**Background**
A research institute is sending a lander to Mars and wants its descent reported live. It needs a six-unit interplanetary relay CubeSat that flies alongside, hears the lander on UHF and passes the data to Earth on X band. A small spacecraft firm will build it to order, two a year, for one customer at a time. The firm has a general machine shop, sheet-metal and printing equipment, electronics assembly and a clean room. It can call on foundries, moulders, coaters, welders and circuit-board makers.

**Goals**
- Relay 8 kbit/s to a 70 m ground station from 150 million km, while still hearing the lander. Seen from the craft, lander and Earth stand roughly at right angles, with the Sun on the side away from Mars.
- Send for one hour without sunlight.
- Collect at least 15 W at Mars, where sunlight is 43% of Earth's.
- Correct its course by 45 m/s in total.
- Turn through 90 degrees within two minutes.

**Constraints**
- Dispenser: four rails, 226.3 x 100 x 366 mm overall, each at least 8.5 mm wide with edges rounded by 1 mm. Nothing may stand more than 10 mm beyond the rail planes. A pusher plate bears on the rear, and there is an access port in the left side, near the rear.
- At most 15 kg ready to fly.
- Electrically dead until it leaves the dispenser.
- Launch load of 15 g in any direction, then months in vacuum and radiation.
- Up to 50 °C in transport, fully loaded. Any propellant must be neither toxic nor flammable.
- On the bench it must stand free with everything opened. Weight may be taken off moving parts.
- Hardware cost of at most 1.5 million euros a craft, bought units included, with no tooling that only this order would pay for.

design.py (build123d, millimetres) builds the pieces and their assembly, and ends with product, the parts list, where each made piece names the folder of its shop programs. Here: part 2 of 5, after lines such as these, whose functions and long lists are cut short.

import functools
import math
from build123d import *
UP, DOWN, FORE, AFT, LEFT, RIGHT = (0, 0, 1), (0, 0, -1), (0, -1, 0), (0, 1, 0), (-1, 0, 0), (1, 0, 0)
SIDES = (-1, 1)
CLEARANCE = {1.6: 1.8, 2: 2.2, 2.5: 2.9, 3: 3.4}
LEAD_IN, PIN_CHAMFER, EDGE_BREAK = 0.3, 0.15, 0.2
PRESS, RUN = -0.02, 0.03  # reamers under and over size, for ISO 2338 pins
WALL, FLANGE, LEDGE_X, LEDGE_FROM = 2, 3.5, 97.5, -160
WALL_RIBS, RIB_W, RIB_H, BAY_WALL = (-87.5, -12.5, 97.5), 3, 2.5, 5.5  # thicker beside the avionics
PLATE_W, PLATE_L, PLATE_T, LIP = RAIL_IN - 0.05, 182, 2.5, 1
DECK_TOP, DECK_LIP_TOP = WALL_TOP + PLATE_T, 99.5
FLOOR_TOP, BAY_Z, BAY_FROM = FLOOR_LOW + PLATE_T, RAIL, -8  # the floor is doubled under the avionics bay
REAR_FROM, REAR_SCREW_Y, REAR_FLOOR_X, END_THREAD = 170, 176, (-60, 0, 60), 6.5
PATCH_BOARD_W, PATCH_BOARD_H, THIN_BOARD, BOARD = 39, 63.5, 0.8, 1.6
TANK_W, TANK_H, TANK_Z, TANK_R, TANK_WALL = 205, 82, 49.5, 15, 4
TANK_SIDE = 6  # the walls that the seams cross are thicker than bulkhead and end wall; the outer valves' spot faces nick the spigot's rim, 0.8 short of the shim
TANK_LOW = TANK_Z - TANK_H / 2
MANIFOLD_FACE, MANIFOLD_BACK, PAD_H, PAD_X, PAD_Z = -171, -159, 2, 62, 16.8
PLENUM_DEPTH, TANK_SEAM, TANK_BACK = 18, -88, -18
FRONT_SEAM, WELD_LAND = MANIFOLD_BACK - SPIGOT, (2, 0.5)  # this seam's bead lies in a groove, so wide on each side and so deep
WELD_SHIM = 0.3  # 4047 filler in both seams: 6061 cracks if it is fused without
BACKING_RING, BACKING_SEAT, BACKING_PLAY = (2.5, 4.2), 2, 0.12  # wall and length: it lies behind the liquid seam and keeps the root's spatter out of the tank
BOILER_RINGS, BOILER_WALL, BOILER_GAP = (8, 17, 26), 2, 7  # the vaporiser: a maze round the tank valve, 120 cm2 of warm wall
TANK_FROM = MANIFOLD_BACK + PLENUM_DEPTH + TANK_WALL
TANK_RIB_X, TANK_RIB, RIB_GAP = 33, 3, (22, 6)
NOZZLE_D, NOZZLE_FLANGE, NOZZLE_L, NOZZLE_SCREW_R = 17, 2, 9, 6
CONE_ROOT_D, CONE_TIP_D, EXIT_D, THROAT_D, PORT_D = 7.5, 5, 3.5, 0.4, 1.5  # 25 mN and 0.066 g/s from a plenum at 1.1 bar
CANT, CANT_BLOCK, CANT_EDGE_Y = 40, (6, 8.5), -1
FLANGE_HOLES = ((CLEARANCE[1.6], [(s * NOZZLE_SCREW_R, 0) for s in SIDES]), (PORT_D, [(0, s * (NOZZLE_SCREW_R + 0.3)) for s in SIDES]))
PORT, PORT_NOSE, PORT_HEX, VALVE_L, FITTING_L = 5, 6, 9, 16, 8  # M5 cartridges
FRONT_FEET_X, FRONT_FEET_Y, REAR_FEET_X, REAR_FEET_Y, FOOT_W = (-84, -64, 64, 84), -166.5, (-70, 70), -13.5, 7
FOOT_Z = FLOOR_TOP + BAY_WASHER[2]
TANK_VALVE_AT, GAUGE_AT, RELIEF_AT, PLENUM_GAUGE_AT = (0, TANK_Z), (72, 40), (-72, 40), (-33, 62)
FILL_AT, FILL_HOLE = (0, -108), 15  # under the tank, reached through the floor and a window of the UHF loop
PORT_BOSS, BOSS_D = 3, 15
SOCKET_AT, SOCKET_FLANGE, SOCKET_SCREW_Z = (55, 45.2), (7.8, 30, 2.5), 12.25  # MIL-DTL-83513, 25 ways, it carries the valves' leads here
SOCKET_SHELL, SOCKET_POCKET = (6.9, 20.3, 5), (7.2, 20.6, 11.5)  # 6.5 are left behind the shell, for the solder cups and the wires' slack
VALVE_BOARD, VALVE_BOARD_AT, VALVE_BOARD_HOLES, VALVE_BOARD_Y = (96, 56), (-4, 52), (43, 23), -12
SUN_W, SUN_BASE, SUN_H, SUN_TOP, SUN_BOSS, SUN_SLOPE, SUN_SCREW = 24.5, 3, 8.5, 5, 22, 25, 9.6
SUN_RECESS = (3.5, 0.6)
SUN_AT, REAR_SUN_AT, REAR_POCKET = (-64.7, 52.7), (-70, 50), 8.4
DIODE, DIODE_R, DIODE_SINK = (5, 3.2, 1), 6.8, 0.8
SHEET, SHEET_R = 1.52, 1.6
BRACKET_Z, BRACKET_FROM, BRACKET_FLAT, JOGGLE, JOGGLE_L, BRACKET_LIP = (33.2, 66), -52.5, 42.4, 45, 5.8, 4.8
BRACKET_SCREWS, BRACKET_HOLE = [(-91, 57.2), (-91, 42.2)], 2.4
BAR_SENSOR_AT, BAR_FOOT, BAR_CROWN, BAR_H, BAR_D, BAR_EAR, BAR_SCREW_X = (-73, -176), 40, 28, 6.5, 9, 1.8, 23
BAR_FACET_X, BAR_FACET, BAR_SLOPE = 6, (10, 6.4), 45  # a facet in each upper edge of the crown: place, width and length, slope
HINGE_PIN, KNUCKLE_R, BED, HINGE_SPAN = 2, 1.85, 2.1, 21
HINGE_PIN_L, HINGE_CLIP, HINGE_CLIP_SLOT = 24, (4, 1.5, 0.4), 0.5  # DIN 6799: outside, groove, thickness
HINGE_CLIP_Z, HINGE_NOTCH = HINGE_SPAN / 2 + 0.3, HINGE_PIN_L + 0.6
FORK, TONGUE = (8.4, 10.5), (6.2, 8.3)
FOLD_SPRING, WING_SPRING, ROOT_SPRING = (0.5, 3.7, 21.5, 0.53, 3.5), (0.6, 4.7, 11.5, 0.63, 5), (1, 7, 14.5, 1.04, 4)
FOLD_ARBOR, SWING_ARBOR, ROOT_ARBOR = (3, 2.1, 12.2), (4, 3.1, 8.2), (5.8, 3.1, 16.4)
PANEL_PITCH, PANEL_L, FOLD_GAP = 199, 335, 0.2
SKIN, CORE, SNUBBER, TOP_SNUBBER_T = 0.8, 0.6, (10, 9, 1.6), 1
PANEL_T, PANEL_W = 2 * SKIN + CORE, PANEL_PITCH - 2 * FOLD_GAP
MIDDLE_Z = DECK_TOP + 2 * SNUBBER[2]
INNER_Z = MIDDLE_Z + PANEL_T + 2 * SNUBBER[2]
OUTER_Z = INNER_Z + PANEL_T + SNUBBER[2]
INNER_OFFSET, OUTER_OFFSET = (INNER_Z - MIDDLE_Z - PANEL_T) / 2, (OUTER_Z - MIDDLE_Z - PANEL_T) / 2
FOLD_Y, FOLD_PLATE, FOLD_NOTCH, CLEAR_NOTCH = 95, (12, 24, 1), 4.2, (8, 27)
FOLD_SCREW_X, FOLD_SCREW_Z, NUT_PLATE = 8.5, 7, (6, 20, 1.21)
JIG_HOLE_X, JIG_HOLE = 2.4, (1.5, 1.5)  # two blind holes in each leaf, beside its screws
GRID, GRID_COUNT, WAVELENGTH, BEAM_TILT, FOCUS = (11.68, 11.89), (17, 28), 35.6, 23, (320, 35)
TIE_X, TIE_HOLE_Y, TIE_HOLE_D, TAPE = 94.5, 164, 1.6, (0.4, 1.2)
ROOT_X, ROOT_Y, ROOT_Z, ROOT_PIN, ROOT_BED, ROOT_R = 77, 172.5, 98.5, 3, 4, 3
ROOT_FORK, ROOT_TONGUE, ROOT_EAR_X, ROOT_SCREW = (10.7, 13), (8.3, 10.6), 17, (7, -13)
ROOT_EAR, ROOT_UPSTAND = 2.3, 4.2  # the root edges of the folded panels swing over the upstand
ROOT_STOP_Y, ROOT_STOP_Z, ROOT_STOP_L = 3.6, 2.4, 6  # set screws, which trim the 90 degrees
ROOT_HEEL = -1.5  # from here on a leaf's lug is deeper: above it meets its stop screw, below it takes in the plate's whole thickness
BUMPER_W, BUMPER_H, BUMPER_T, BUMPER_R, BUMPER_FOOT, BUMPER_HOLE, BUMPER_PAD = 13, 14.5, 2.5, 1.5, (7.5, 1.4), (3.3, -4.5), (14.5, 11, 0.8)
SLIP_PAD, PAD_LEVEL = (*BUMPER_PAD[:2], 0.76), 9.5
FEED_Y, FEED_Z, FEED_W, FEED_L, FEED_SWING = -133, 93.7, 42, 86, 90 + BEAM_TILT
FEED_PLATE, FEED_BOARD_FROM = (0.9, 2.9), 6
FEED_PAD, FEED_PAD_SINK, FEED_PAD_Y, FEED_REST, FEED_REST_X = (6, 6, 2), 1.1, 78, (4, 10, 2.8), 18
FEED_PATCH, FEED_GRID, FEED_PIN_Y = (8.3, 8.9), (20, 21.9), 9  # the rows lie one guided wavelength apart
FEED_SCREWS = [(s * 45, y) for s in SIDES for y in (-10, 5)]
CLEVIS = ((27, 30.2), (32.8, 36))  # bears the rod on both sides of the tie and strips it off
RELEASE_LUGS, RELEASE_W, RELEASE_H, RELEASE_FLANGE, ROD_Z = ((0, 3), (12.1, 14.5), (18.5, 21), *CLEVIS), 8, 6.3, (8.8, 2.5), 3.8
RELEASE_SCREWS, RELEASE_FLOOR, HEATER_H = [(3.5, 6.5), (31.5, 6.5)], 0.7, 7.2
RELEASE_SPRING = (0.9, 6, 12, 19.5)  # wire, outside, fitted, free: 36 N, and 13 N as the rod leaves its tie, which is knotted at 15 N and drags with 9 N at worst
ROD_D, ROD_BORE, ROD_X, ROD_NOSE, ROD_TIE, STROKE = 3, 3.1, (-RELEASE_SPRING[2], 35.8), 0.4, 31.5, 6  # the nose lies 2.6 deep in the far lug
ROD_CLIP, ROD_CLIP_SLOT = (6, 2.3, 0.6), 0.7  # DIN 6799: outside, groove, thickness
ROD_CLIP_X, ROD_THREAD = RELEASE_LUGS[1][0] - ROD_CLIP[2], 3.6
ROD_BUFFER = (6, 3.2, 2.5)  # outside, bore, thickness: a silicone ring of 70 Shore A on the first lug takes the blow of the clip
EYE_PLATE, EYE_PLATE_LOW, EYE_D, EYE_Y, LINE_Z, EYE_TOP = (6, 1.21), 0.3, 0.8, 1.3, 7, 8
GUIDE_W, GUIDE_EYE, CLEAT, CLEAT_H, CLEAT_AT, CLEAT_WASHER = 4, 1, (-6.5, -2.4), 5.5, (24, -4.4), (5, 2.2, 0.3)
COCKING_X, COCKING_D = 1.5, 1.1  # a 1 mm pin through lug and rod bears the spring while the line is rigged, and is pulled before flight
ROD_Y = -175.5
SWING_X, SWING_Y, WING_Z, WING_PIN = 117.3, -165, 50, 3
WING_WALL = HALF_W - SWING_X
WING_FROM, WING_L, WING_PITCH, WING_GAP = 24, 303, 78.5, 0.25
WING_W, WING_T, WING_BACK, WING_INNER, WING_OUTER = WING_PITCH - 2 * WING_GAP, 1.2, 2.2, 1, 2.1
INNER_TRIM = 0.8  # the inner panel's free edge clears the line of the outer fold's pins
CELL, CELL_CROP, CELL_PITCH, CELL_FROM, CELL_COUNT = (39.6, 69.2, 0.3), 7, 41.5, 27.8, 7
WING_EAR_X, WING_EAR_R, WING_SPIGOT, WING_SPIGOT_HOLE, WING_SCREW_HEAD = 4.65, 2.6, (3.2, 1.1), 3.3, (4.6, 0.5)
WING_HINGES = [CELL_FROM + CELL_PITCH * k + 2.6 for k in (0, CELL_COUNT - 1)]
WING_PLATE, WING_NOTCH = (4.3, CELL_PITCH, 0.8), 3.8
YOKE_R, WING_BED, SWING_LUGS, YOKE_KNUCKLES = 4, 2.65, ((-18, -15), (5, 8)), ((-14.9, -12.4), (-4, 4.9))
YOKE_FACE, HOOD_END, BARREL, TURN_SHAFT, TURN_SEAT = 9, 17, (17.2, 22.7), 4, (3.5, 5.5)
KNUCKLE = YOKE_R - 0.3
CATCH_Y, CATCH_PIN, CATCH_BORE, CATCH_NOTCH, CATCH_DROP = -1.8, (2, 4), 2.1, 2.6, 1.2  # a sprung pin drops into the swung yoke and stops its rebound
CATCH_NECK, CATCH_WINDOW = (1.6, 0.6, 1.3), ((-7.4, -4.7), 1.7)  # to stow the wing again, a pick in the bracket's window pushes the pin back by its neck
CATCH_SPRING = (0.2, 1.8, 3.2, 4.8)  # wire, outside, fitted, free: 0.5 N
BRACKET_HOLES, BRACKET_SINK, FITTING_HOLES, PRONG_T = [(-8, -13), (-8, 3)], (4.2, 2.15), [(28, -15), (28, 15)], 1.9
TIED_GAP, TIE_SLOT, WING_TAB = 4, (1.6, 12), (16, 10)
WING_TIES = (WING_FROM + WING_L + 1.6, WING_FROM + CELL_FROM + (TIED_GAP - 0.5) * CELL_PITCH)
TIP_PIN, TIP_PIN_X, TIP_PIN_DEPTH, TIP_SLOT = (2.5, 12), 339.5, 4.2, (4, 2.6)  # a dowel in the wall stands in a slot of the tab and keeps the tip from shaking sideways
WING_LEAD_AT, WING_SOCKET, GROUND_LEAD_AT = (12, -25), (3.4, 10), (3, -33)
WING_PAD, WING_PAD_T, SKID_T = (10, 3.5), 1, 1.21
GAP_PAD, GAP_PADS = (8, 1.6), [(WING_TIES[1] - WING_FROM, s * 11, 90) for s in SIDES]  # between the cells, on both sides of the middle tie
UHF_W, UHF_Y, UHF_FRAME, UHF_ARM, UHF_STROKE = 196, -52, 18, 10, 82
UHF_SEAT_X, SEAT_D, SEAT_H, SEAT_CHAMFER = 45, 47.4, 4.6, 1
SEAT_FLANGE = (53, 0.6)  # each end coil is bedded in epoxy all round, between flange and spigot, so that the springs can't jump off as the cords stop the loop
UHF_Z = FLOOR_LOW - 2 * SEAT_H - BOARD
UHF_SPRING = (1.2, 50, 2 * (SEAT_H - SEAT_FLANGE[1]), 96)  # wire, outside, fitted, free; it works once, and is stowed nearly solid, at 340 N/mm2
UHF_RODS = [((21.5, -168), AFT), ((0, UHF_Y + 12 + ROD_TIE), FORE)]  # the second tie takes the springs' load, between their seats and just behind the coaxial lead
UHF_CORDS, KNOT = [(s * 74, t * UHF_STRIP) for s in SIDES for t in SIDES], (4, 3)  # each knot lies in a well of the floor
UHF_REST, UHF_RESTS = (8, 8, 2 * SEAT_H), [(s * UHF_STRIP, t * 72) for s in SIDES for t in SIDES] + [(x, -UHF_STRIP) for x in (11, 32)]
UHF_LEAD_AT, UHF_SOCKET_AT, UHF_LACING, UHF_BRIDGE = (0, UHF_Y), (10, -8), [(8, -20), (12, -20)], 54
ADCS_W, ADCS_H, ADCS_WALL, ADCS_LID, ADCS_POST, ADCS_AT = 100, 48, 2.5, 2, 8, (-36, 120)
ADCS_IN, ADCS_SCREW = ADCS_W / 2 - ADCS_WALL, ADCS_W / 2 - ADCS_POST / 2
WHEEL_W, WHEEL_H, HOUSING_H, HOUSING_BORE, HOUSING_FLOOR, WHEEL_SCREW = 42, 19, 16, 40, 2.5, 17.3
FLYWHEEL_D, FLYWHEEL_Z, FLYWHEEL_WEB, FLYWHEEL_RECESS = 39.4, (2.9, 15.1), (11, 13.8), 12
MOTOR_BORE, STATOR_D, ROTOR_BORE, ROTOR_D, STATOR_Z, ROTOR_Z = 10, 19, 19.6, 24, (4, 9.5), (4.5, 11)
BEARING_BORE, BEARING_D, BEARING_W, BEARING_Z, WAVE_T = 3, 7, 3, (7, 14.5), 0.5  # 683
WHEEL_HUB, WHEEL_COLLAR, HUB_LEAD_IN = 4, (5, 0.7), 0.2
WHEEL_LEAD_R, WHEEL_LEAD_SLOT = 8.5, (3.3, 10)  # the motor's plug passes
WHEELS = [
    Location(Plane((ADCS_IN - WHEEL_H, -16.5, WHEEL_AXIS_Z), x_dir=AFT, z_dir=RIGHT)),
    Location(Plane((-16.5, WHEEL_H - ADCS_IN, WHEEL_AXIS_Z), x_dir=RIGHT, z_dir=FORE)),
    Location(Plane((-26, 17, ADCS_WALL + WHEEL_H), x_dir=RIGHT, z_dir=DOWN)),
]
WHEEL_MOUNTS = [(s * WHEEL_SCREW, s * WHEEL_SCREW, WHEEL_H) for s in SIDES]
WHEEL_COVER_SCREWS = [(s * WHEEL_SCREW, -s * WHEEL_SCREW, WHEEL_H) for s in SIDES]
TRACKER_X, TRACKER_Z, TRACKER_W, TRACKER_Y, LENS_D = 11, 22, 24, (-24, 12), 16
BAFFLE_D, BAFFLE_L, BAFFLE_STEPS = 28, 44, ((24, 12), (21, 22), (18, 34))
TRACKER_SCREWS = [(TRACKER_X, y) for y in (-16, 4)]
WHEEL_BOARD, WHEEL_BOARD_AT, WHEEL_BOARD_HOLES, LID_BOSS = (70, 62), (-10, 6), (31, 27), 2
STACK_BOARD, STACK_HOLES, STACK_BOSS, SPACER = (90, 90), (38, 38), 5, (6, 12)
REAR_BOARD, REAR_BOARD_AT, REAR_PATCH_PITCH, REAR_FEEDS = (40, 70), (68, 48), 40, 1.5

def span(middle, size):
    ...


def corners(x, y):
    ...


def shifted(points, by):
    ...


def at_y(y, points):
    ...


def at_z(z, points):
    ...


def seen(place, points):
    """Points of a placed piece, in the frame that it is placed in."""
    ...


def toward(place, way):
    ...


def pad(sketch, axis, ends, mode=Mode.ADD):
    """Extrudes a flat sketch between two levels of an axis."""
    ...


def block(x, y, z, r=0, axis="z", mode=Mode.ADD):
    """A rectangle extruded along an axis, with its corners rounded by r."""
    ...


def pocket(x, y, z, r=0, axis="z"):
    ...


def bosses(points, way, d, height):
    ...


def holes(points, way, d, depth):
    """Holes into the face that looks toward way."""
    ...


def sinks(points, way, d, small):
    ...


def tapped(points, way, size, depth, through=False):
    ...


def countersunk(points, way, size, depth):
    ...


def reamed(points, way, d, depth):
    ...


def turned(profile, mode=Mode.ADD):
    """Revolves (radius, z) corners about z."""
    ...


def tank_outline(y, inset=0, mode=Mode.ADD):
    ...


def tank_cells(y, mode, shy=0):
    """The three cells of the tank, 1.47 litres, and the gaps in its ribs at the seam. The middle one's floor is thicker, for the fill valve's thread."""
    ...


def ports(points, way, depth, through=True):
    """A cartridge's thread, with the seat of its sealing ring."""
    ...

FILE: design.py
def make_tank_front():
    """Plenum in front of the bulkhead, liquid behind it. What the tank valve lets in boils on its way through the maze"""
    bulkhead, front, back = MANIFOLD_BACK + PLENUM_DEPTH, FRONT_SEAM + WELD_SHIM, TANK_SEAM - WELD_SHIM
    with BuildPart() as shell:
        tank_outline((front, front + WELD_LAND[0]), WELD_LAND[1])
        tank_outline((front + WELD_LAND[0], back))
        tank_outline((front, bulkhead), TANK_SIDE, Mode.SUBTRACT)
        with BuildSketch() as maze:
            for k, r in reversed(list(enumerate(BOILER_RINGS))):
                Circle(r + BOILER_WALL)
                Circle(r, mode=Mode.SUBTRACT)
                with Locations(((-1) ** k * r, 0)):
                    Rectangle(4 * BOILER_WALL, BOILER_GAP, mode=Mode.SUBTRACT)
        pad(Pos(*TANK_VALVE_AT) * maze.sketch, "y", (MANIFOLD_BACK + 0.1, bulkhead))
        tank_cells((TANK_FROM, TANK_SEAM), Mode.SUBTRACT)
        bosses(at_y(TANK_FROM, [TANK_VALVE_AT]), AFT, BOSS_D, PORT_BOSS)
        ports(at_y(bulkhead, [TANK_VALVE_AT]), FORE, TANK_WALL + PORT_BOSS)
        ports(at_z(TANK_LOW, [FILL_AT]), DOWN, TANK_WALL + PORT_BOSS)
        tank_outline((back - BACKING_SEAT, back), TANK_SIDE, Mode.SUBTRACT)
    return shell.part


def make_tank_rear():
    posts = shifted(corners(*VALVE_BOARD_HOLES), VALVE_BOARD_AT)
    with BuildPart() as shell:
        tank_outline((TANK_SEAM, TANK_BACK))
        tank_cells((TANK_SEAM, TANK_BACK - TANK_WALL), Mode.SUBTRACT)
        for x in REAR_FEET_X:
            block(span(x, 10), (TANK_BACK, 2 * REAR_FEET_Y - TANK_BACK), (FOOT_Z, 17))
        bosses(at_y(TANK_BACK, posts), AFT, 6, VALVE_BOARD_Y - TANK_BACK)
        bosses(at_y(TANK_BACK, [GAUGE_AT, RELIEF_AT]), AFT, BOSS_D, PORT_BOSS)
        tapped(at_y(VALVE_BOARD_Y, posts), AFT, 2, 4.5)
        ports(at_y(TANK_BACK + PORT_BOSS, [GAUGE_AT, RELIEF_AT]), AFT, PORT_BOSS + TANK_WALL)
        tapped([(x, REAR_FEET_Y, FOOT_Z) for x in REAR_FEET_X], DOWN, 3, 6.5)
        tank_outline((TANK_SEAM, TANK_SEAM + BACKING_SEAT), TANK_SIDE, Mode.SUBTRACT)
    return shell.part


def tank_ring(inset, wall, length):
    """Follows the tank's outline, flat on z = 0."""
    with BuildPart() as hoop:
        for inward, mode in ((inset, Mode.ADD), (inset + wall, Mode.SUBTRACT)):
            block(span(0, TANK_W - 2 * inward), span(0, TANK_H - 2 * inward), (0, length), TANK_R - inward, mode=mode)
    return hoop.part


def make_weld_shim():
    return tank_ring(0, TANK_SIDE, WELD_SHIM)


def make_backing_ring():
    return tank_ring(TANK_SIDE + BACKING_PLAY, *BACKING_RING)


def make_propellant():
    """1.33 litres of liquid R236fa, which leaves it room to swell up to 60 C"""
    seam = span(TANK_SEAM, 2 * RIB_GAP[1] - 2)
    with BuildPart() as liquid:
        tank_cells((TANK_FROM + 4, TANK_BACK - TANK_WALL - 4), Mode.ADD, 0.15)
        tank_outline(seam, mode=Mode.SUBTRACT)
        tank_cells(seam, Mode.ADD, BACKING_RING[0] + 2)
    return liquid.part


def nozzle_flange():
    bosses([(0, 0, 0)], UP, NOZZLE_D, NOZZLE_FLANGE)
    for d, places in FLANGE_HOLES:
        holes(at_z(NOZZLE_FLANGE, places), UP, d, NOZZLE_FLANGE)


EXIT_CONE = 60  # included angle
EXIT_DEPTH = (EXIT_D - THROAT_D) / 2 / math.tan(math.radians(EXIT_CONE / 2))
THROAT_L, STRAIGHT_PORT, CANTED_PORT = 1.7, 5.2, 4.2


def exit_cone(place):
    with Locations(place):
        Cone(THROAT_D / 2, EXIT_D / 2, EXIT_DEPTH, align=(Align.CENTER, Align.CENTER, Align.MAX), mode=Mode.SUBTRACT)
        Cylinder(THROAT_D / 2, EXIT_DEPTH + THROAT_L, align=(Align.CENTER, Align.CENTER, Align.MAX), mode=Mode.SUBTRACT)


def make_straight_nozzle():
    with BuildPart() as nozzle:
        nozzle_flange()
        turned([(0, NOZZLE_FLANGE), (CONE_ROOT_D / 2, NOZZLE_FLANGE), (CONE_TIP_D / 2, NOZZLE_L), (0, NOZZLE_L)])
        exit_cone(Pos(0, 0, NOZZLE_L))
        holes([(0, 0, 0)], DOWN, PORT_D, STRAIGHT_PORT)
    return nozzle.part


CANT_FACE = Pos(0, CANT_EDGE_Y, NOZZLE_L) * Rot(-CANT, 0, 0) * Pos(0, 3.6, 0)


def make_canted_nozzle():
    """Its jet leans toward +y."""
    with BuildPart() as nozzle:
        nozzle_flange()
        block(span(0, CANT_BLOCK[0]), span(0, CANT_BLOCK[1]), (NOZZLE_FLANGE, NOZZLE_L), 1)
        with Locations(CANT_FACE):
            Box(12, 12, 8, align=(Align.CENTER, Align.CENTER, Align.MIN), mode=Mode.SUBTRACT)
        exit_cone(CANT_FACE)
        holes([(0, -0.6, 0)], DOWN, PORT_D, CANTED_PORT)
    return nozzle.part


def port_unit(length, bore=1):
    """A cartridge with an M5 nose toward -z: valve, fill or relief valve, pressure sensor or feedthrough"""
    with BuildPart() as unit:
        with BuildSketch():
            RegularPolygon(PORT_HEX / 2, 6, major_radius=False)
        extrude(amount=4)
        bosses([(0, 0, 4)], UP, PORT_HEX - 0.5, length - 4)
        bosses([(0, 0, 0)], DOWN, PORT, PORT_NOSE)
        holes([(0, 0, -PORT_NOSE)], DOWN, bore, PORT_NOSE + 2)
    return unit.part


def make_valve():
    return port_unit(VALVE_L)


def make_port_fitting():
    return port_unit(FITTING_L)


def make_feedthrough():
    return port_unit(FITTING_L, bore=2.5)

def make_socket():
    """Micro-D 25 with its mated plug: the feedthrough's wires end here."""
    width, height, thick = SOCKET_FLANGE
    with BuildPart() as socket:
        block(span(0, width), span(0, height), (0, thick), 2)
        block(span(0, 6.5), span(0, 19.5), (thick, 10), 1.5)
        block(span(0, SOCKET_SHELL[0]), span(0, SOCKET_SHELL[1]), (-SOCKET_SHELL[2], 0), 1.85)
        holes([(0, s * SOCKET_SCREW_Z, thick) for s in SIDES], UP, CLEARANCE[2], thick)
    return socket.part


# ---------------------------------------------------------------- Sun sensors


SUN_FACETS = [Rot(0, 0, 90 * k) * Pos(0, SUN_TOP / 2, SUN_H) * Rot(-SUN_SLOPE, 0, 0) * Pos(0, DIODE_R - SUN_TOP / 2, 0) for k in range(4)]
BAR_SHOULDER = math.degrees(math.atan2(BAR_H - BAR_EAR, (BAR_FOOT - BAR_CROWN) / 2))
# Forward, aft, left and right; all four look upward, where the Sun stands while it shines on the wings
BAR_FACETS = [Rot(0, 0, turn) * Pos(-BAR_FACET_X, -BAR_D / 2, BAR_H - BAR_FACET[1] * math.sin(math.radians(BAR_SLOPE))) * Rot(BAR_SLOPE, 0, 0) * Pos(0, BAR_FACET[1] / 2, 0) for turn in (0, 180)]
BAR_FACETS += [Pos(s * (BAR_FOOT + BAR_CROWN) / 4, 0, (BAR_H + BAR_EAR) / 2) * Rot(0, s * BAR_SHOULDER, 0) * Rot(0, 0, 90) for s in SIDES]


def diode_seats(facets):
    for facet in facets:
        with BuildSketch(Plane(facet)) as seat:
            RectangleRounded(DIODE[0] + 1.2, DIODE[1] + 0.8, 1.1)
        extrude(seat.sketch, -DIODE_SINK, mode=Mode.SUBTRACT)


def make_sun_sensor():
    """A low pyramid with a photodiode in each face."""
    with BuildPart() as sensor:
        block(span(0, SUN_W), span(0, SUN_W), (0, SUN_BASE), 2.5)
        with BuildSketch(Plane.XY.offset(SUN_BASE)):
            RegularPolygon(SUN_BOSS / 2, 8, major_radius=False, rotation=22.5)
        extrude(amount=SUN_H - SUN_BASE)
        with Locations(*SUN_FACETS):
            Box(30, 14, 8, align=(Align.CENTER, Align.CENTER, Align.MIN), mode=Mode.SUBTRACT)
        diode_seats(SUN_FACETS)
        holes([(0, 0, SUN_H)], UP, *SUN_RECESS)
        holes(at_z(SUN_BASE, corners(SUN_SCREW, SUN_SCREW)), UP, CLEARANCE[2], SUN_BASE)
    return sensor.part


def make_bar_sensor():
    """The low Sun sensor on the deck's front edge."""
    with BuildPart() as sensor:
        with BuildSketch() as side:
            Polygon((-BAR_FOOT / 2, 0), (BAR_FOOT / 2, 0), (BAR_FOOT / 2, BAR_EAR), (BAR_CROWN / 2, BAR_H), (-BAR_CROWN / 2, BAR_H), (-BAR_FOOT / 2, BAR_EAR), align=None)
        pad(side.sketch, "y", span(0, BAR_D))
        block(span(0, 2 * BAR_SCREW_X + 7), span(0, BAR_D), (0, BAR_EAR), 3.5)
        with Locations(*BAR_FACETS[:2]):
            Box(BAR_FACET[0], 2 * BAR_FACET[1], BAR_H, align=(Align.CENTER, Align.CENTER, Align.MIN), mode=Mode.SUBTRACT)
        diode_seats(BAR_FACETS)
        holes([(s * BAR_SCREW_X, 0, BAR_EAR) for s in SIDES], UP, CLEARANCE[2], BAR_EAR)
    return sensor.part


def make_sensor_bracket():
    """Flat on z = 0, from the sensor's edge at x = 0 toward -x, where it is joggled forward."""
    turn, width = math.radians(JOGGLE), BRACKET_Z[1] - BRACKET_Z[0]
    with BuildPart() as bracket:
        with BuildSketch() as edge:
            with BuildLine():
                flat = Line((0, SHEET / 2), (-BRACKET_FLAT, SHEET / 2))
                rise = JernArc(flat @ 1, flat % 1, SHEET_R + SHEET / 2, -JOGGLE)
                slope = Line(rise @ 1, rise @ 1 + Vector(-math.cos(turn), math.sin(turn)) * JOGGLE_L)
                level = JernArc(slope @ 1, slope % 1, SHEET_R + SHEET / 2, JOGGLE)
                Line(level @ 1, level @ 1 + Vector(-BRACKET_LIP, 0))
            trace(line_width=SHEET)
        pad(edge.sketch, "y", (0, width))
        holes(at_z(SHEET, bracket_holes()), UP, BRACKET_HOLE, SHEET)
    return bracket.part


def bracket_holes():
    return shifted(BRACKET_SCREWS + shifted(corners(SUN_SCREW, SUN_SCREW), SUN_AT), (-BRACKET_FROM, -BRACKET_Z[0]))


# ---------------------------------------------------------------- hinges and releases


def torsion_spring(wire, mean_d, turns, pitch, leg):
    """Coils about z, shown as a ring; both legs point along +x."""
    reach = turns * pitch / 2
    with BuildPart() as spring:
        add(ring(mean_d + wire + 0.02, mean_d - wire - 0.02, span(0, 2 * reach + wire + 0.02)))
        bosses([(0, s * mean_d / 2, -s * reach) for s in SIDES], RIGHT, wire, leg)
    return spring.part


def make_fold_spring():
    return torsion_spring(*FOLD_SPRING)


def make_wing_spring():
    return torsion_spring(*WING_SPRING)


def make_root_spring():
    return torsion_spring(*ROOT_SPRING)


def make_fold_arbor():
    return ring(*FOLD_ARBOR[:2], span(0, FOLD_ARBOR[2]))


def make_swing_arbor():
    return ring(*SWING_ARBOR[:2], span(0, SWING_ARBOR[2]))


def make_root_arbor():
    return ring(*ROOT_ARBOR[:2], span(0, ROOT_ARBOR[2]))


def grooved(r, root, grooves):
    """The corners of a pin's grooves, for a turned profile."""
    return [corner for low, high in grooves for corner in ((r, low), (root, low), (root, high), (r, high))]


def make_hinge_pin():
    r, end = HINGE_PIN / 2, HINGE_PIN_L / 2
    grooves = grooved(r, HINGE_CLIP[1] / 2, [span(s * HINGE_CLIP_Z, HINGE_CLIP_SLOT) for s in SIDES])
    with BuildPart() as pin:
        turned([(0, -end), (r - PIN_CHAMFER, -end), (r, PIN_CHAMFER - end), *grooves, (r, end - PIN_CHAMFER), (r - PIN_CHAMFER, end), (0, end)])
    return pin.part


def leaf(offset, panel, plate, notch, knuckles, eared=False):
    """Pin along z, its panel toward +x, the panel's front face toward +y. Opened, two leaves butt at x = 0."""
    front = offset + panel
    with BuildPart() as half:
        block((0, plate[0]), (front, front + plate[2]), span(0, plate[1]))
        if front > BED + 0.01:
            block((0, notch), (BED, front), span(0, HINGE_SPAN))
        with BuildSketch() as knuckle:
            Circle(KNUCKLE_R)
            Rectangle(KNUCKLE_R, BED, align=(Align.MIN, Align.MIN))
        for s in SIDES:
            pad(knuckle.sketch, "z", (s * knuckles[0], s * knuckles[1]))
        reamed([(0, 0, knuckles[1])], UP, HINGE_PIN + RUN, 2 * knuckles[1])
        if eared:
            ears = [(WING_EAR_X, front, s * plate[1] / 2) for s in SIDES]
            bosses(ears, AFT, 2 * WING_EAR_R, plate[2])
            bosses(ears, FORE, *WING_SPIGOT)
            tapped([(x, y + plate[2], z) for x, y, z in ears], AFT, 1.6, plate[2] + WING_SPIGOT[1], through=True)
        else:
            countersunk([(FOLD_SCREW_X, front + plate[2], s * FOLD_SCREW_Z) for s in SIDES], AFT, 1.6, plate[2])
            holes([(JIG_HOLE_X, front + plate[2], s * FOLD_SCREW_Z) for s in SIDES], AFT, *JIG_HOLE)
    return half.part


def make_outer_fork():
    return leaf(OUTER_OFFSET, PANEL_T, FOLD_PLATE, FOLD_NOTCH, FORK)


def make_outer_tongue():
    return leaf(OUTER_OFFSET, PANEL_T, FOLD_PLATE, FOLD_NOTCH, TONGUE)


def make_inner_fork():
    return leaf(INNER_OFFSET, PANEL_T, FOLD_PLATE, FOLD_NOTCH, FORK)


def make_inner_tongue():
    return leaf(INNER_OFFSET, PANEL_T, FOLD_PLATE, FOLD_NOTCH, TONGUE)


def make_wing_outer_fork():
    return leaf(WING_OUTER, WING_T, WING_PLATE, WING_NOTCH, FORK, eared=True)


def make_wing_outer_tongue():
    return leaf(WING_OUTER, WING_T, WING_PLATE, WING_NOTCH, TONGUE, eared=True)


def make_wing_inner_fork():
    return leaf(WING_INNER, WING_T, WING_PLATE, WING_NOTCH, FORK, eared=True)


def make_wing_inner_tongue():
    return leaf(WING_INNER, WING_T, WING_PLATE, WING_NOTCH, TONGUE, eared=True)


def make_nut_plate():
    with BuildPart() as plate:
        block(span(0, NUT_PLATE[0]), span(0, NUT_PLATE[1]), (0, NUT_PLATE[2]), 1)
        tapped([(0, s * FOLD_SCREW_Z, NUT_PLATE[2]) for s in SIDES], UP, 1.6, NUT_PLATE[2], through=True)
    return plate.part


def make_release_block():
    length, guide = (0, RELEASE_LUGS[-1][1]), RELEASE_LUGS[2]
    with BuildPart() as body:
        block(length, (-RELEASE_W / 2, RELEASE_FLANGE[0]), (0, RELEASE_FLANGE[1]))
        block(length, span(0, RELEASE_W), (0, RELEASE_H))
        for lug, following in zip(RELEASE_LUGS, RELEASE_LUGS[1:]):
            pocket((lug[1], following[0]), (-RELEASE_W, RELEASE_W / 2 + 0.8), (RELEASE_FLOOR, RELEASE_H), 1.2)
        block(guide, span(0, GUIDE_W), (RELEASE_H, EYE_TOP))
        block((guide[1], CLEVIS[0][0]), CLEAT, (0, CLEAT_H))
        reamed([(0, 0, ROD_Z)], LEFT, ROD_BORE, length[1])
        holes([(guide[0], 0, LINE_Z)], LEFT, GUIDE_EYE, guide[1] - guide[0])
        holes([(COCKING_X, 0, RELEASE_H)], UP, COCKING_D, RELEASE_H)
        tapped(at_z(CLEAT_H, [CLEAT_AT]), UP, 2, CLEAT_H, through=True)
        tapped(at_z(RELEASE_FLANGE[1], RELEASE_SCREWS), UP, 2, RELEASE_FLANGE[1], through=True)
    return body.part


def make_release_rod():
    """Along z, with a groove for the clip that ends its stroke."""
    r, (tail, nose) = ROD_D / 2, ROD_X
    groove = grooved(r, ROD_CLIP[1] / 2, [span(ROD_CLIP_X + ROD_CLIP[2] / 2, ROD_CLIP_SLOT)])
    with BuildPart() as rod:
        turned([(0, tail), (r, tail), *groove, (r, nose - ROD_NOSE), (r - ROD_NOSE, nose), (0, nose)])
        tapped([(0, 0, tail)], DOWN, 1.6, ROD_THREAD)
        holes([(r, 0, COCKING_X)], RIGHT, COCKING_D, ROD_D)
    return rod.part


def make_rod_buffer():
    return washer(*ROD_BUFFER)


EYES = [(ROD_Z - LINE_Z, s * EYE_Y) for s in SIDES]


def make_eye_plate():
    """The spring's seat on the rod's tail; its eyes lie toward -x."""
    width, thick = EYE_PLATE
    with BuildPart() as plate:
        block((ROD_Z - EYE_TOP, ROD_Z - EYE_PLATE_LOW), span(0, width), (0, thick), 1)
        holes([(0, 0, thick)], UP, CLEARANCE[1.6], thick)
        holes(at_z(thick, EYES), UP, EYE_D, thick)
    return plate.part


def make_burn_heater():
    """Nichrome on a polyimide former; the line that keeps the rod in runs over it."""
    with BuildPart() as heater:
        block((RELEASE_LUGS[1][1] + 0.2, RELEASE_LUGS[2][0] - 0.2), span(0, 6.4), (RELEASE_FLOOR, HEATER_H), 1, "x")
        holes([(RELEASE_LUGS[2][0], 0, ROD_Z)], RIGHT, ROD_D + 0.6, 5)
    return heater.part


def coil_spring(wire, outside, fitted, free):
    with BuildPart() as spring:
        bosses([(0, 0, 0)], UP, outside, fitted)
        holes([(0, 0, 0)], DOWN, outside - 2 * wire, fitted)
    return spring.part


def make_release_spring():
    return coil_spring(*RELEASE_SPRING)


def tie(inside):
    """A loop of lacing tape round the rod, which lies along z, and round the given corners."""
    with BuildPart() as loop:
        with BuildSketch() as room:
            Polygon(*inside, align=None)
        with BuildSketch() as band:
            offset(room.sketch, TAPE[0])
            add(room.sketch, mode=Mode.SUBTRACT)
        pad(band.sketch, "z", span(0, TAPE[1]))
    return loop.part


def round_rod(start, end, steps=6):
    r = ROD_D / 2 / math.cos(math.radians(end - start) / steps / 2)
    return [(r * math.cos(a), r * math.sin(a)) for a in (math.radians(start + (end - start) * k / steps) for k in range(steps + 1))]


TIE_HOLES = ROD_D / 2 + TAPE[0] / 2


def straight_tie(reach):
    return tie([(ROD_D / 2, reach), (-ROD_D / 2, reach), *round_rod(180, 360)])


def make_wing_tie():
    return straight_tie(WING_BACK + WING_T - WING_WALL + BAY_WALL + RELEASE_FLANGE[1] - ROD_Z)


def make_uhf_tie():
    return straight_tie(FLOOR_TOP + RELEASE_FLANGE[1] - ROD_Z - UHF_Z)


def make_reflector_tie():
    """In (y, z) from the rod: up over the outer panel's edge, down through its hole and back."""
    edge, hole = -PANEL_L / 2 - ROD_Y, -TIE_HOLE_Y - TIE_HOLE_D / 2 + 0.3 - ROD_Y
    under = OUTER_Z - DECK_TOP - ROD_Z
    return tie([(hole, under), (hole, under + PANEL_T), (edge, under + PANEL_T), *round_rod(140, 320), (edge - 0.8, under)])


# ---------------------------------------------------------------- reflector and feed

OUTER, MIDDLE, INNER = -1, 0, 1  # left to right, seen from the feed
PANELS = {
    OUTER: Location(Plane((0, 0, OUTER_Z), x_dir=LEFT, z_dir=UP)),
    MIDDLE: Location(Plane((0, 0, MIDDLE_Z + PANEL_T), x_dir=RIGHT, z_dir=DOWN)),
    INNER: Location(Plane((0, 0, INNER_Z), x_dir=LEFT, z_dir=UP)),
}
FOLDS = {
    panel: [Location(Plane((panel * PANEL_PITCH / 2, s * FOLD_Y, MIDDLE_Z + PANEL_T + offset), x_dir=(-panel, 0, 0), z_dir=(0, -panel, 0))) for s in SIDES]
    for panel, offset in ((OUTER, OUTER_OFFSET), (INNER, INNER_OFFSET))
}
ROOTS = [Pos(s * ROOT_X, ROOT_Y, ROOT_Z) for s in SIDES]
ROOT_STOPS = [(s * sum(ROOT_TONGUE) / 2, ROOT_STOP_Z) for s in SIDES]


def hinged_edges(panel):
    return SIDES if panel == MIDDLE else (-panel,)


def panel_layer(panel, thickness):
    """One layer of a reflector panel, seen from the feed, the root toward -y."""
    z, half = (0, thickness), PANEL_PITCH / 2
    with BuildPart() as layer:
        block(span(0, PANEL_W), span(0, PANEL_L), z)
        for s in SIDES:
            for edge in hinged_edges(panel):
                pocket((edge * (half - FOLD_NOTCH - 0.3), edge * (half + 5)), span(s * FOLD_Y, HINGE_NOTCH), z, 1)
                holes([(edge * (half - FOLD_SCREW_X), s * FOLD_Y + t * FOLD_SCREW_Z, thickness) for t in SIDES], UP, CLEARANCE[1.6], thickness)
            if panel == INNER:
                pocket((half - CLEAR_NOTCH[0], half + 5), span(s * FOLD_Y, CLEAR_NOTCH[1]), z, 1)
            if panel == OUTER:
                holes([(-TIE_X, s * TIE_HOLE_Y, thickness)], UP, TIE_HOLE_D, thickness)
            if panel == MIDDLE:
                holes([(s * ROOT_X + t * ROOT_SCREW[0], -ROOT_Y - ROOT_SCREW[1], thickness) for t in SIDES], UP, CLEARANCE[2], thickness)
    return layer.part


def make_outer_skin():
    return panel_layer(OUTER, SKIN)


def make_middle_skin():
    return panel_layer(MIDDLE, SKIN)


def make_inner_skin():
    return panel_layer(INNER, SKIN)


def make_outer_core():
    return panel_layer(OUTER, CORE)


def make_middle_core():
    return panel_layer(MIDDLE, CORE)


def make_inner_core():
    return panel_layer(INNER, CORE)


def slab(size, r=1):
    with BuildPart() as piece:
        block(span(0, size[0]), span(0, size[1]), (0, size[2]), r)
    return piece.part


def make_snubber():
    return slab(SNUBBER)


def make_top_snubber():
    return slab((*SNUBBER[:2], TOP_SNUBBER_T))


def make_bumper_pad():
    return slab(BUMPER_PAD)


def make_slip_pad():
    """The side bumper's face, coated with PTFE: the outer panel's edge slides up it as the stack lifts."""
    return slab(SLIP_PAD)


def make_bumper():
    with BuildPart() as bumper:
        block(span(0, BUMPER_W), (0, BUMPER_T), (0, BUMPER_H))
        fillet(bumper.edges().filter_by(Axis.Y).group_by(Axis.Z)[-1], BUMPER_R)
        block(span(0, BUMPER_W), (-BUMPER_FOOT[0], 0), (0, BUMPER_FOOT[1]))
        holes([(s * BUMPER_HOLE[0], BUMPER_HOLE[1], BUMPER_FOOT[1]) for s in SIDES], UP, CLEARANCE[2], BUMPER_FOOT[1])
    return bumper.part


def make_root_base():
    """About the root pin, along x. The upstand is the spring's bed, and carries the two stop screws."""
    foot, back, width = DECK_TOP - ROOT_Z, PLATE_L - ROOT_Y, ROOT_FORK[1]
    with BuildPart() as base:
        block((-width, width), (ROOT_BED, back), (foot, ROOT_UPSTAND))
        with BuildSketch() as lug:
            Circle(ROOT_R)
            Polygon((-ROOT_R, 0), (-ROOT_R, foot), (ROOT_BED, foot), (ROOT_BED, ROOT_R), (0, ROOT_R), align=None)
        for s in SIDES:
            pad(lug.sketch, "x", (s * ROOT_FORK[0], s * width))
            block((s * width, s * (ROOT_EAR_X + 4)), (-ROOT_R, back), (foot, foot + ROOT_EAR))
        reamed([(width, 0, 0)], RIGHT, ROOT_PIN + PRESS, 2 * width)
        sinks([(width + 1, 0, 0)], RIGHT, ROOT_PIN + 2 * (LEAD_IN + 1), ROOT_PIN)  # the countersink touches the ear
        tapped(at_y(back, ROOT_STOPS), AFT, 2, back - ROOT_BED, through=True)
        holes([(s * ROOT_EAR_X, REAR_SCREW_Y - ROOT_Y, foot + ROOT_EAR) for s in SIDES], UP, CLEARANCE[2.5], ROOT_EAR)
    return base.part


def make_root_leaf():
    seat, edge, low = MIDDLE_Z - ROOT_Z, PANEL_L / 2 - ROOT_Y + 0.1, DECK_TOP - ROOT_Z + 0.3
    with BuildPart() as fitting:
        block((-ROOT_FORK[1], ROOT_FORK[1]), (ROOT_SCREW[1] - 4, -ROOT_BED), (low, seat))
        with BuildSketch() as lug:
            Circle(ROOT_R)
            Polygon((0, ROOT_R), (ROOT_HEEL, ROOT_R), (ROOT_HEEL, ROOT_STOP_Y), (edge, ROOT_STOP_Y), (edge, low), (ROOT_HEEL, low), (ROOT_HEEL, -ROOT_R), (0, -ROOT_R), align=None)
        for s in SIDES:
            pad(lug.sketch, "x", (s * ROOT_TONGUE[0], s * ROOT_TONGUE[1]))
        reamed([(ROOT_TONGUE[1], 0, 0)], RIGHT, ROOT_PIN + RUN, 2 * ROOT_TONGUE[1])
        tapped([(s * ROOT_SCREW[0], ROOT_SCREW[1], seat) for s in SIDES], UP, 2, seat - low, through=True)
    return fitting.part


def make_feed_bracket():
    """About the feed's pin. The bar's rear edge is the stop."""
    deck, top, lean = DECK_TOP - FEED_Z, FEED_PLATE[1], math.radians(BEAM_TILT)
    stop = -top * (1 + math.sin(lean)) / math.cos(lean)
    with BuildPart() as bracket:
        block((-50, 50), (-16, stop), (deck, top))
        block((-12, 12), (-7, 5), (-3, -BED))
        block((-12, 12), (-7, stop), (-3, deck))
        with BuildSketch() as lug:
            Circle(KNUCKLE_R)
            Rectangle(2 * KNUCKLE_R, BED, align=(Align.CENTER, Align.MAX))
        for s in SIDES:
            pad(lug.sketch, "x", (s * FORK[0], s * FORK[1]))
            block((s * 36, s * 50), (stop, 10), (deck, top))
            pocket((s * 36, s * 50), span(0, 2.6), (deck, 1.2))  # lets the reamer pass
        reamed([(FORK[1], 0, 0)], RIGHT, HINGE_PIN + RUN, 2 * FORK[1])
        countersunk(at_z(top, FEED_SCREWS), UP, 2.5, top - deck)
    return bracket.part


def make_feed_pad():
    return slab(FEED_PAD)


def make_feed_rest():
    return slab(FEED_REST)


def make_feed_back():
    with BuildPart() as back:
        block(span(0, FEED_W), (2.5, FEED_L), FEED_PLATE)
        block(span(0, 2 * TONGUE[1]), (0, 2.5), FEED_PLATE)
        pocket(span(0, 2 * TONGUE[0]), (-5, 5.5), (FEED_PLATE[0], BED), 1.2)
        for s in SIDES:
            bosses([(s * TONGUE[0], 0, 0)], (s, 0, 0), 2 * KNUCKLE_R, TONGUE[1] - TONGUE[0])
            block((s * TONGUE[0], s * TONGUE[1]), (0, KNUCKLE_R), (0, FEED_PLATE[0]))
        reamed([(TONGUE[1], 0, 0)], RIGHT, HINGE_PIN + RUN, 2 * TONGUE[1])
        holes([(0, FEED_PIN_Y, FEED_PLATE[1])], UP, 3.2, FEED_PLATE[1] - FEED_PLATE[0])
        pocket(span(0, FEED_PAD[0] + 0.6), span(FEED_PAD_Y, FEED_PAD[1] + 0.6), (FEED_PLATE[1] - FEED_PAD_SINK, FEED_PLATE[1]), 1.3)
    return back.part


def board(size, thickness=BOARD, screws=None, screw=2, r=1):
    with BuildPart() as laminate:
        block(span(0, size[0]), span(0, size[1]), (0, thickness), r)
        if screws:
            holes(at_z(thickness, corners(*screws)), UP, screw + 0.2, thickness)
    return laminate.part


def make_feed_board():
    return board((FEED_W, FEED_L - FEED_BOARD_FROM))


def make_transmit_board():
    return board((PATCH_BOARD_W, PATCH_BOARD_H), THIN_BOARD, r=0.5)


def make_receive_board():
    return board((PATCH_BOARD_W, PATCH_BOARD_H), THIN_BOARD, r=0.5)


def make_rear_antenna():
    return board(REAR_BOARD, THIN_BOARD, r=2)


# ---------------------------------------------------------------- solar wings

WING_PANELS = {
    MIDDLE: Pos(WING_FROM, 0, WING_BACK),
    INNER: Pos(WING_FROM, 0, WING_BACK - 2 * WING_INNER) * Rot(180, 0, 0),
    OUTER: Pos(WING_FROM, 0, WING_BACK - 2 * WING_OUTER) * Rot(180, 0, 0),
}
WING_FOLDS = {
    panel: [Location(Plane((WING_FROM + x, panel * WING_PITCH / 2, WING_BACK - offset), x_dir=(0, -panel, 0), z_dir=(-panel, 0, 0))) for x in WING_HINGES]
    for panel, offset in ((OUTER, WING_OUTER), (INNER, WING_INNER))
}
CELLS_X = [CELL_FROM + CELL_PITCH * k for k in range(CELL_COUNT)]


def wing_ears(edge):
    """Where the spigots of the two leaves along one edge stand in a panel."""
    return [(x + s * WING_PLATE[1] / 2, edge * (WING_PITCH / 2 - WING_EAR_X)) for x in WING_HINGES for s in SIDES]


def wing_panel(panel):
    z, half = (0, WING_T), WING_PITCH / 2
    with BuildPart() as laminate:
        block((0, WING_L), (-WING_W / 2, WING_W / 2 - INNER_TRIM * (panel == INNER)), z)
        for x in WING_HINGES:
            for edge in SIDES if panel != OUTER else (1,):
                pocket(span(x, HINGE_NOTCH), (edge * (half - WING_NOTCH - 0.3), edge * (half + 5)), z, 1)
        for edge in hinged_edges(panel):
            holes(at_z(WING_T, wing_ears(edge)), UP, WING_SPIGOT_HOLE, WING_T)
        if panel == MIDDLE:
            block((WING_L - 3, WING_L + WING_TAB[0]), span(0, WING_TAB[1]), z, 2)
            pocket(span(TIP_PIN_X - WING_FROM, TIP_SLOT[0]), span(0, TIP_SLOT[1]), z, 1)
            holes([(x - WING_FROM, s * TIE_HOLES, WING_T) for x in WING_TIES for s in SIDES], UP, TIE_HOLE_D, WING_T)
            holes(at_z(WING_T, shifted(FITTING_HOLES, (-WING_FROM, 0))), UP, CLEARANCE[2], WING_T)
        else:
            pocket(span(WING_TIES[1] - WING_FROM, TIE_SLOT[0]), span(0, TIE_SLOT[1]), z, 0.6)
    return laminate.part


def make_wing_middle_panel():
    return wing_panel(MIDDLE)


def make_wing_inner_panel():
    return wing_panel(INNER)


def make_wing_outer_panel():
    return wing_panel(OUTER)


def make_solar_cell():
    with BuildPart() as cell:
        block(span(0, CELL[0]), span(0, CELL[1]), (0, CELL[2]))
        chamfer(cell.edges().filter_by(Axis.Z).group_by(Axis.X)[0], CELL_CROP)
    return cell.part


def make_wing_pad():
    return slab((*WING_PAD, WING_PAD_T))


def make_back_pad():
    return slab((*WING_PAD, 2 * WING_INNER))


def make_gap_pad():
    return slab((*GAP_PAD, WING_PAD_T), 0.5)


def make_wing_skid():
    """Stands above the outer cells, and meets the dispenser's wall first."""
    return slab((*WING_PAD, SKID_T))


def make_catch_pin():
    r, length, (neck, *ends) = CATCH_PIN[0] / 2, CATCH_PIN[1], CATCH_NECK
    with BuildPart() as pin:
        turned([(0, 0), (r, 0), *grooved(r, neck / 2, [ends]), (r, length - PIN_CHAMFER), (r - PIN_CHAMFER, length), (0, length)])
    return pin.part


def make_catch_spring():
    return coil_spring(*CATCH_SPRING)


def make_wing_socket():
    """A Nano-D wall socket with the wing's plug on it, from the wall's outer face"""
    width, length = WING_SOCKET
    with BuildPart() as socket:
        block(span(0, width - 0.2), span(0, length - 0.2), (-WALL - 2, 0), 1.5)
        block(span(0, width + 2), span(0, length + 4), (0, 1), 1)
        block(span(0, width), span(0, length), (1, 6.5), 0.8)
    return socket.part

def make_wing_bracket():
    """The swing pin lies along y. The block's rear face is the 90 degree stop."""
    length, z = (SWING_LUGS[0][0], SWING_LUGS[1][1]), (WING_WALL, YOKE_R)
    with BuildPart() as bracket:
        block((-12, -YOKE_R), length, z)
        with BuildSketch() as lug:
            Circle(YOKE_R)
            Polygon((0, YOKE_R), (-YOKE_R, YOKE_R), (-YOKE_R, WING_WALL), (YOKE_R, WING_WALL), (YOKE_R, 0), align=None)
        for y in SWING_LUGS:
            pad(lug.sketch, "y", y)
        block((-YOKE_R, 5.2), (YOKE_KNUCKLES[0][1] + 0.2, YOKE_KNUCKLES[1][0] - 0.2), (WING_WALL, -WING_BED))
        reamed([(0, length[1], 0)], AFT, WING_PIN + PRESS, length[1] - length[0])
        holes(at_z(YOKE_R, BRACKET_HOLES), UP, CLEARANCE[2], YOKE_R - WING_WALL)
        holes(at_z(YOKE_R, BRACKET_HOLES), UP, *BRACKET_SINK)
        holes([(-KNUCKLE, CATCH_Y, 0)], RIGHT, CATCH_BORE, CATCH_PIN[1] + CATCH_SPRING[2])
        pocket(CATCH_WINDOW[0], span(CATCH_Y, CATCH_WINDOW[1]), (0, YOKE_R), 0.8)
    return bracket.part


def yoke(hand):
    """Swings about y and carries the turn shaft along x. Its hood is the turn spring's bed and the 90 degree stop."""
    def y(*sizes):
        return tuple(hand * size for size in sizes)

    z, r = (-YOKE_R, YOKE_R), KNUCKLE
    with BuildPart() as link:
        with BuildSketch() as knuckle:
            Circle(r)
            with Locations((YOKE_FACE / 2, 0)):
                Rectangle(YOKE_FACE, 2 * r)
        for ends in YOKE_KNUCKLES:
            pad(knuckle.sketch, "y", ends)
        block((1, YOKE_FACE), (YOKE_KNUCKLES[0][0], YOKE_KNUCKLES[1][1]), (WING_BED, YOKE_R))
        block((6.5, YOKE_FACE), (-6, 6), z)
        block((YOKE_FACE, HOOD_END), (-6, 6), (-YOKE_R, -WING_BED))
        block((YOKE_FACE, HOOD_END), y(-6, -YOKE_R), z)
        reamed([(0, YOKE_KNUCKLES[1][1], 0)], AFT, WING_PIN + RUN, YOKE_KNUCKLES[1][1] - YOKE_KNUCKLES[0][0])
        reamed([(YOKE_FACE, 0, 0)], RIGHT, TURN_SEAT[0], YOKE_FACE - 1)
        pocket(span(0, CATCH_NOTCH), span(CATCH_Y, CATCH_NOTCH), (KNUCKLE - CATCH_DROP, YOKE_R), 1.2)
    return link.part


def make_left_yoke():
    return yoke(1)


def make_right_yoke():
    return yoke(-1)


def wing_fitting(hand):
    """Turns on the shaft; its finger takes the turn spring, its two prongs the middle panel."""
    prong, end, wide = (WING_BACK - PRONG_T, WING_BACK), FITTING_HOLES[1][0] + 4, FITTING_HOLES[1][1] + 5
    with BuildPart() as fitting:
        with BuildSketch() as plate:
            Polygon((BARREL[0], -6), (WING_FROM, -wide), (end, -wide), (end, wide), (WING_FROM, wide), (BARREL[0], 6), align=None)
        pad(plate.sketch, "z", prong)
        pocket((BARREL[1], end + 5), (-6, 6), prong, 2)
        block(BARREL, (-6, 6), (-YOKE_R, YOKE_R))
        block((YOKE_FACE + 0.05, BARREL[0]), (hand, hand * YOKE_R), (WING_BED, YOKE_R))
        reamed([(BARREL[1], 0, 0)], RIGHT, TURN_SHAFT, BARREL[1] - BARREL[0])
        tapped(at_z(WING_BACK, FITTING_HOLES), UP, 2, PRONG_T, through=True)
    return fitting.part


def make_left_fitting():
    return wing_fitting(1)


def make_right_fitting():
    return wing_fitting(-1)


TURN_SHAFT_D, TURN_SEAT_D, TURN_HEAD = TURN_SHAFT - 0.05, TURN_SEAT[0] + 0.025, (5.5, 1)
TURN_LENGTH = BARREL[1] + 0.1 - YOKE_FACE


def make_turn_shaft():
    """Its shoulder is at z = 0."""
    seat, shaft, head = TURN_SEAT_D / 2, TURN_SHAFT_D / 2, TURN_HEAD[0] / 2
    with BuildPart() as pin:
        turned([(0, -TURN_SEAT[1]), (seat - LEAD_IN, -TURN_SEAT[1]), (seat, LEAD_IN - TURN_SEAT[1]), (seat, 0), (shaft, 0), (shaft, TURN_LENGTH),
                (head, TURN_LENGTH), (head, TURN_LENGTH + TURN_HEAD[1]), (0, TURN_LENGTH + TURN_HEAD[1])])
    return pin.part


# ---------------------------------------------------------------- UHF loop

UHF_TIES = [(x, y + way[1] * ROD_TIE) for (x, y), way in UHF_RODS]


def make_uhf_board():
    """A square loop on a windowed board, with diagonal arms to its two feeds."""
    inside = UHF_W - 2 * UHF_FRAME
    with BuildPart() as laminate:
        with BuildSketch() as windows:
            Rectangle(inside, inside)
            for angle in (45, 135):
                Rectangle(2 * UHF_W, UHF_ARM, rotation=angle, mode=Mode.SUBTRACT)
            Rectangle(2 * UHF_W, UHF_BRIDGE, mode=Mode.SUBTRACT)
            fillet(windows.vertices(), 2)
            with PolarLocations(UHF_W / 2 - 7, 4):
                SlotOverall(inside + 10, 3.5, rotation=90)
        block(span(0, UHF_W), span(0, UHF_W), (0, BOARD), 3)
        pad(windows.sketch, "z", (0, BOARD), Mode.SUBTRACT)
        holes([(s * UHF_SEAT_X, 0, BOARD) for s in SIDES], UP, 3.2, BOARD)
        holes(at_z(BOARD, UHF_CORDS + UHF_LACING + [(x + s * TIE_HOLES, y - UHF_Y) for x, y in UHF_TIES for s in SIDES]), UP, TIE_HOLE_D, BOARD)
    return laminate.part


def make_spring_seat():
    """Holds an end of a UHF spring."""
    r, (flange, thick) = SEAT_D / 2, SEAT_FLANGE
    with BuildPart() as seat:
        turned([(0, 0), (flange / 2, 0), (flange / 2, thick), (r, thick), (r, SEAT_H - SEAT_CHAMFER), (r - SEAT_CHAMFER, SEAT_H), (0, SEAT_H)])
        tapped([(0, 0, SEAT_H)], UP, 3, SEAT_H, through=True)
    return seat.part


def make_uhf_rest():
    return slab(UHF_REST)


def make_uhf_spring():
    return coil_spring(*UHF_SPRING)


# ---------------------------------------------------------------- attitude unit


def walled_pocket(size, wall, post, z, r):
    """The room of a case that keeps a post in each corner."""
    pocket(span(0, size[0] - 2 * wall), span(0, size[1] - 2 * post), z, r)
    pocket(span(0, size[0] - 2 * post), span(0, size[1] - 2 * wall), z, r)


ADCS_NOTCH = (-8, 8)


def make_attitude_case():
    with BuildPart() as case:
        block(span(0, ADCS_W), span(0, ADCS_W), (0, ADCS_H), 2)
        walled_pocket((ADCS_W, ADCS_W), ADCS_WALL, ADCS_POST, (ADCS_WALL, ADCS_H), 4.2)
        block(span(TRACKER_X, TRACKER_W), TRACKER_Y, (ADCS_WALL, TRACKER_Z - TRACKER_W / 2), 2)
        pocket((-ADCS_W / 2, -ADCS_IN), ADCS_NOTCH, (ADCS_H - 10, ADCS_H))
        holes([(TRACKER_X, ADCS_W / 2, TRACKER_Z)], AFT, BAFFLE_D + 0.2, ADCS_WALL)
        for wheel in WHEELS:
            countersunk(seen(wheel * Pos(0, 0, ADCS_WALL), WHEEL_MOUNTS), toward(wheel, UP), 2, ADCS_WALL)
        countersunk(at_z(0, TRACKER_SCREWS), DOWN, 2.5, TRACKER_Z - TRACKER_W / 2)
        tapped(at_z(0, corners(ADCS_SCREW, ADCS_SCREW)), DOWN, 3, 7.5)
        tapped(at_z(ADCS_H, corners(ADCS_SCREW, ADCS_SCREW)), UP, 2.5, 7)
    return case.part


def make_attitude_lid():
    """Carries the wheel board below and the avionics stack above."""
    below, above = at_z(0, shifted(corners(*WHEEL_BOARD_HOLES), WHEEL_BOARD_AT)), at_z(ADCS_LID, corners(*STACK_HOLES))
    with BuildPart() as lid:
        block(span(0, ADCS_W), span(0, ADCS_W), (0, ADCS_LID), 2)
        bosses(below, DOWN, 5, LID_BOSS)
        bosses(above, UP, 6.5, STACK_BOSS)
        tapped([(x, y, -LID_BOSS) for x, y, _ in below], DOWN, 2, LID_BOSS + ADCS_LID, through=True)
        tapped([(x, y, 0) for x, y, _ in above], DOWN, 3, ADCS_LID + STACK_BOSS, through=True)
        countersunk(at_z(ADCS_LID, corners(ADCS_SCREW, ADCS_SCREW)), UP, 2.5, ADCS_LID)
    return lid.part


BEARING_RELIEF = 5.7


def make_wheel_housing():
    top = BEARING_Z[0] + BEARING_W
    with BuildPart() as housing:
        block(span(0, WHEEL_W), span(0, WHEEL_W), (0, HOUSING_H), 3)
        holes([(0, 0, HOUSING_H)], UP, HOUSING_BORE, HOUSING_H - HOUSING_FLOOR)
        bosses([(0, 0, HOUSING_FLOOR)], UP, MOTOR_BORE + 2, STATOR_Z[0] - HOUSING_FLOOR)
        bosses([(0, 0, HOUSING_FLOOR)], UP, MOTOR_BORE - 0.06, top - HOUSING_FLOOR)
        holes([(0, 0, top)], UP, BEARING_RELIEF, top)
        reamed([(0, 0, top)], UP, BEARING_D, BEARING_W)  # H7: the ring slips in, and the wave washer holds it on its shoulder
        pocket(span(WHEEL_LEAD_R, WHEEL_LEAD_SLOT[0]), span(0, WHEEL_LEAD_SLOT[1]), (0, HOUSING_FLOOR), 1.6)
        tapped(at_z(HOUSING_H, corners(WHEEL_SCREW, WHEEL_SCREW)), UP, 2, 6)
    return housing.part


def make_wheel_cover():
    inside = (0, 0, HOUSING_H)
    with BuildPart() as cover:
        block(span(0, WHEEL_W), span(0, WHEEL_W), (HOUSING_H, WHEEL_H), 3)
        bosses([inside], DOWN, HOUSING_BORE - 0.06, 0.6)
        bosses([inside], DOWN, MOTOR_BORE, HOUSING_H - BEARING_Z[1])
        holes([(0, 0, WHEEL_H)], UP, BEARING_RELIEF, WHEEL_H - BEARING_Z[1])
        reamed([(0, 0, BEARING_Z[1])], DOWN, BEARING_D, BEARING_W + WAVE_T)
        holes(WHEEL_MOUNTS, UP, CLEARANCE[2], WHEEL_H - HOUSING_H)
        countersunk(WHEEL_COVER_SCREWS, UP, 2, WHEEL_H - HOUSING_H)
    return cover.part


def make_flywheel():
    """2.2e-5 kg m2 with its magnets: 14.7 mN m s at 6500 rpm."""
    r, (low, high) = FLYWHEEL_D / 2, FLYWHEEL_Z
    with BuildPart() as wheel:
        turned([(0, low), (r - LEAD_IN, low), (r, low + LEAD_IN), (r, high - LEAD_IN), (r - LEAD_IN, high), (0, high)])
        reamed([(0, 0, low)], DOWN, ROTOR_D, FLYWHEEL_WEB[0] - low)
        holes([(0, 0, high)], UP, FLYWHEEL_RECESS, high - FLYWHEEL_WEB[1])
        holes([(0, 0, high)], UP, WHEEL_HUB, high - low)
        sinks([(0, 0, FLYWHEEL_WEB[0])], DOWN, WHEEL_HUB + 2 * HUB_LEAD_IN, WHEEL_HUB)
    return wheel.part


JOURNAL_D, WHEEL_SHAFT_D, WHEEL_PILOT_D = BEARING_BORE + 0.004, WHEEL_HUB + 0.025, WHEEL_HUB - 0.2  # k5; pressed; leads into the hub
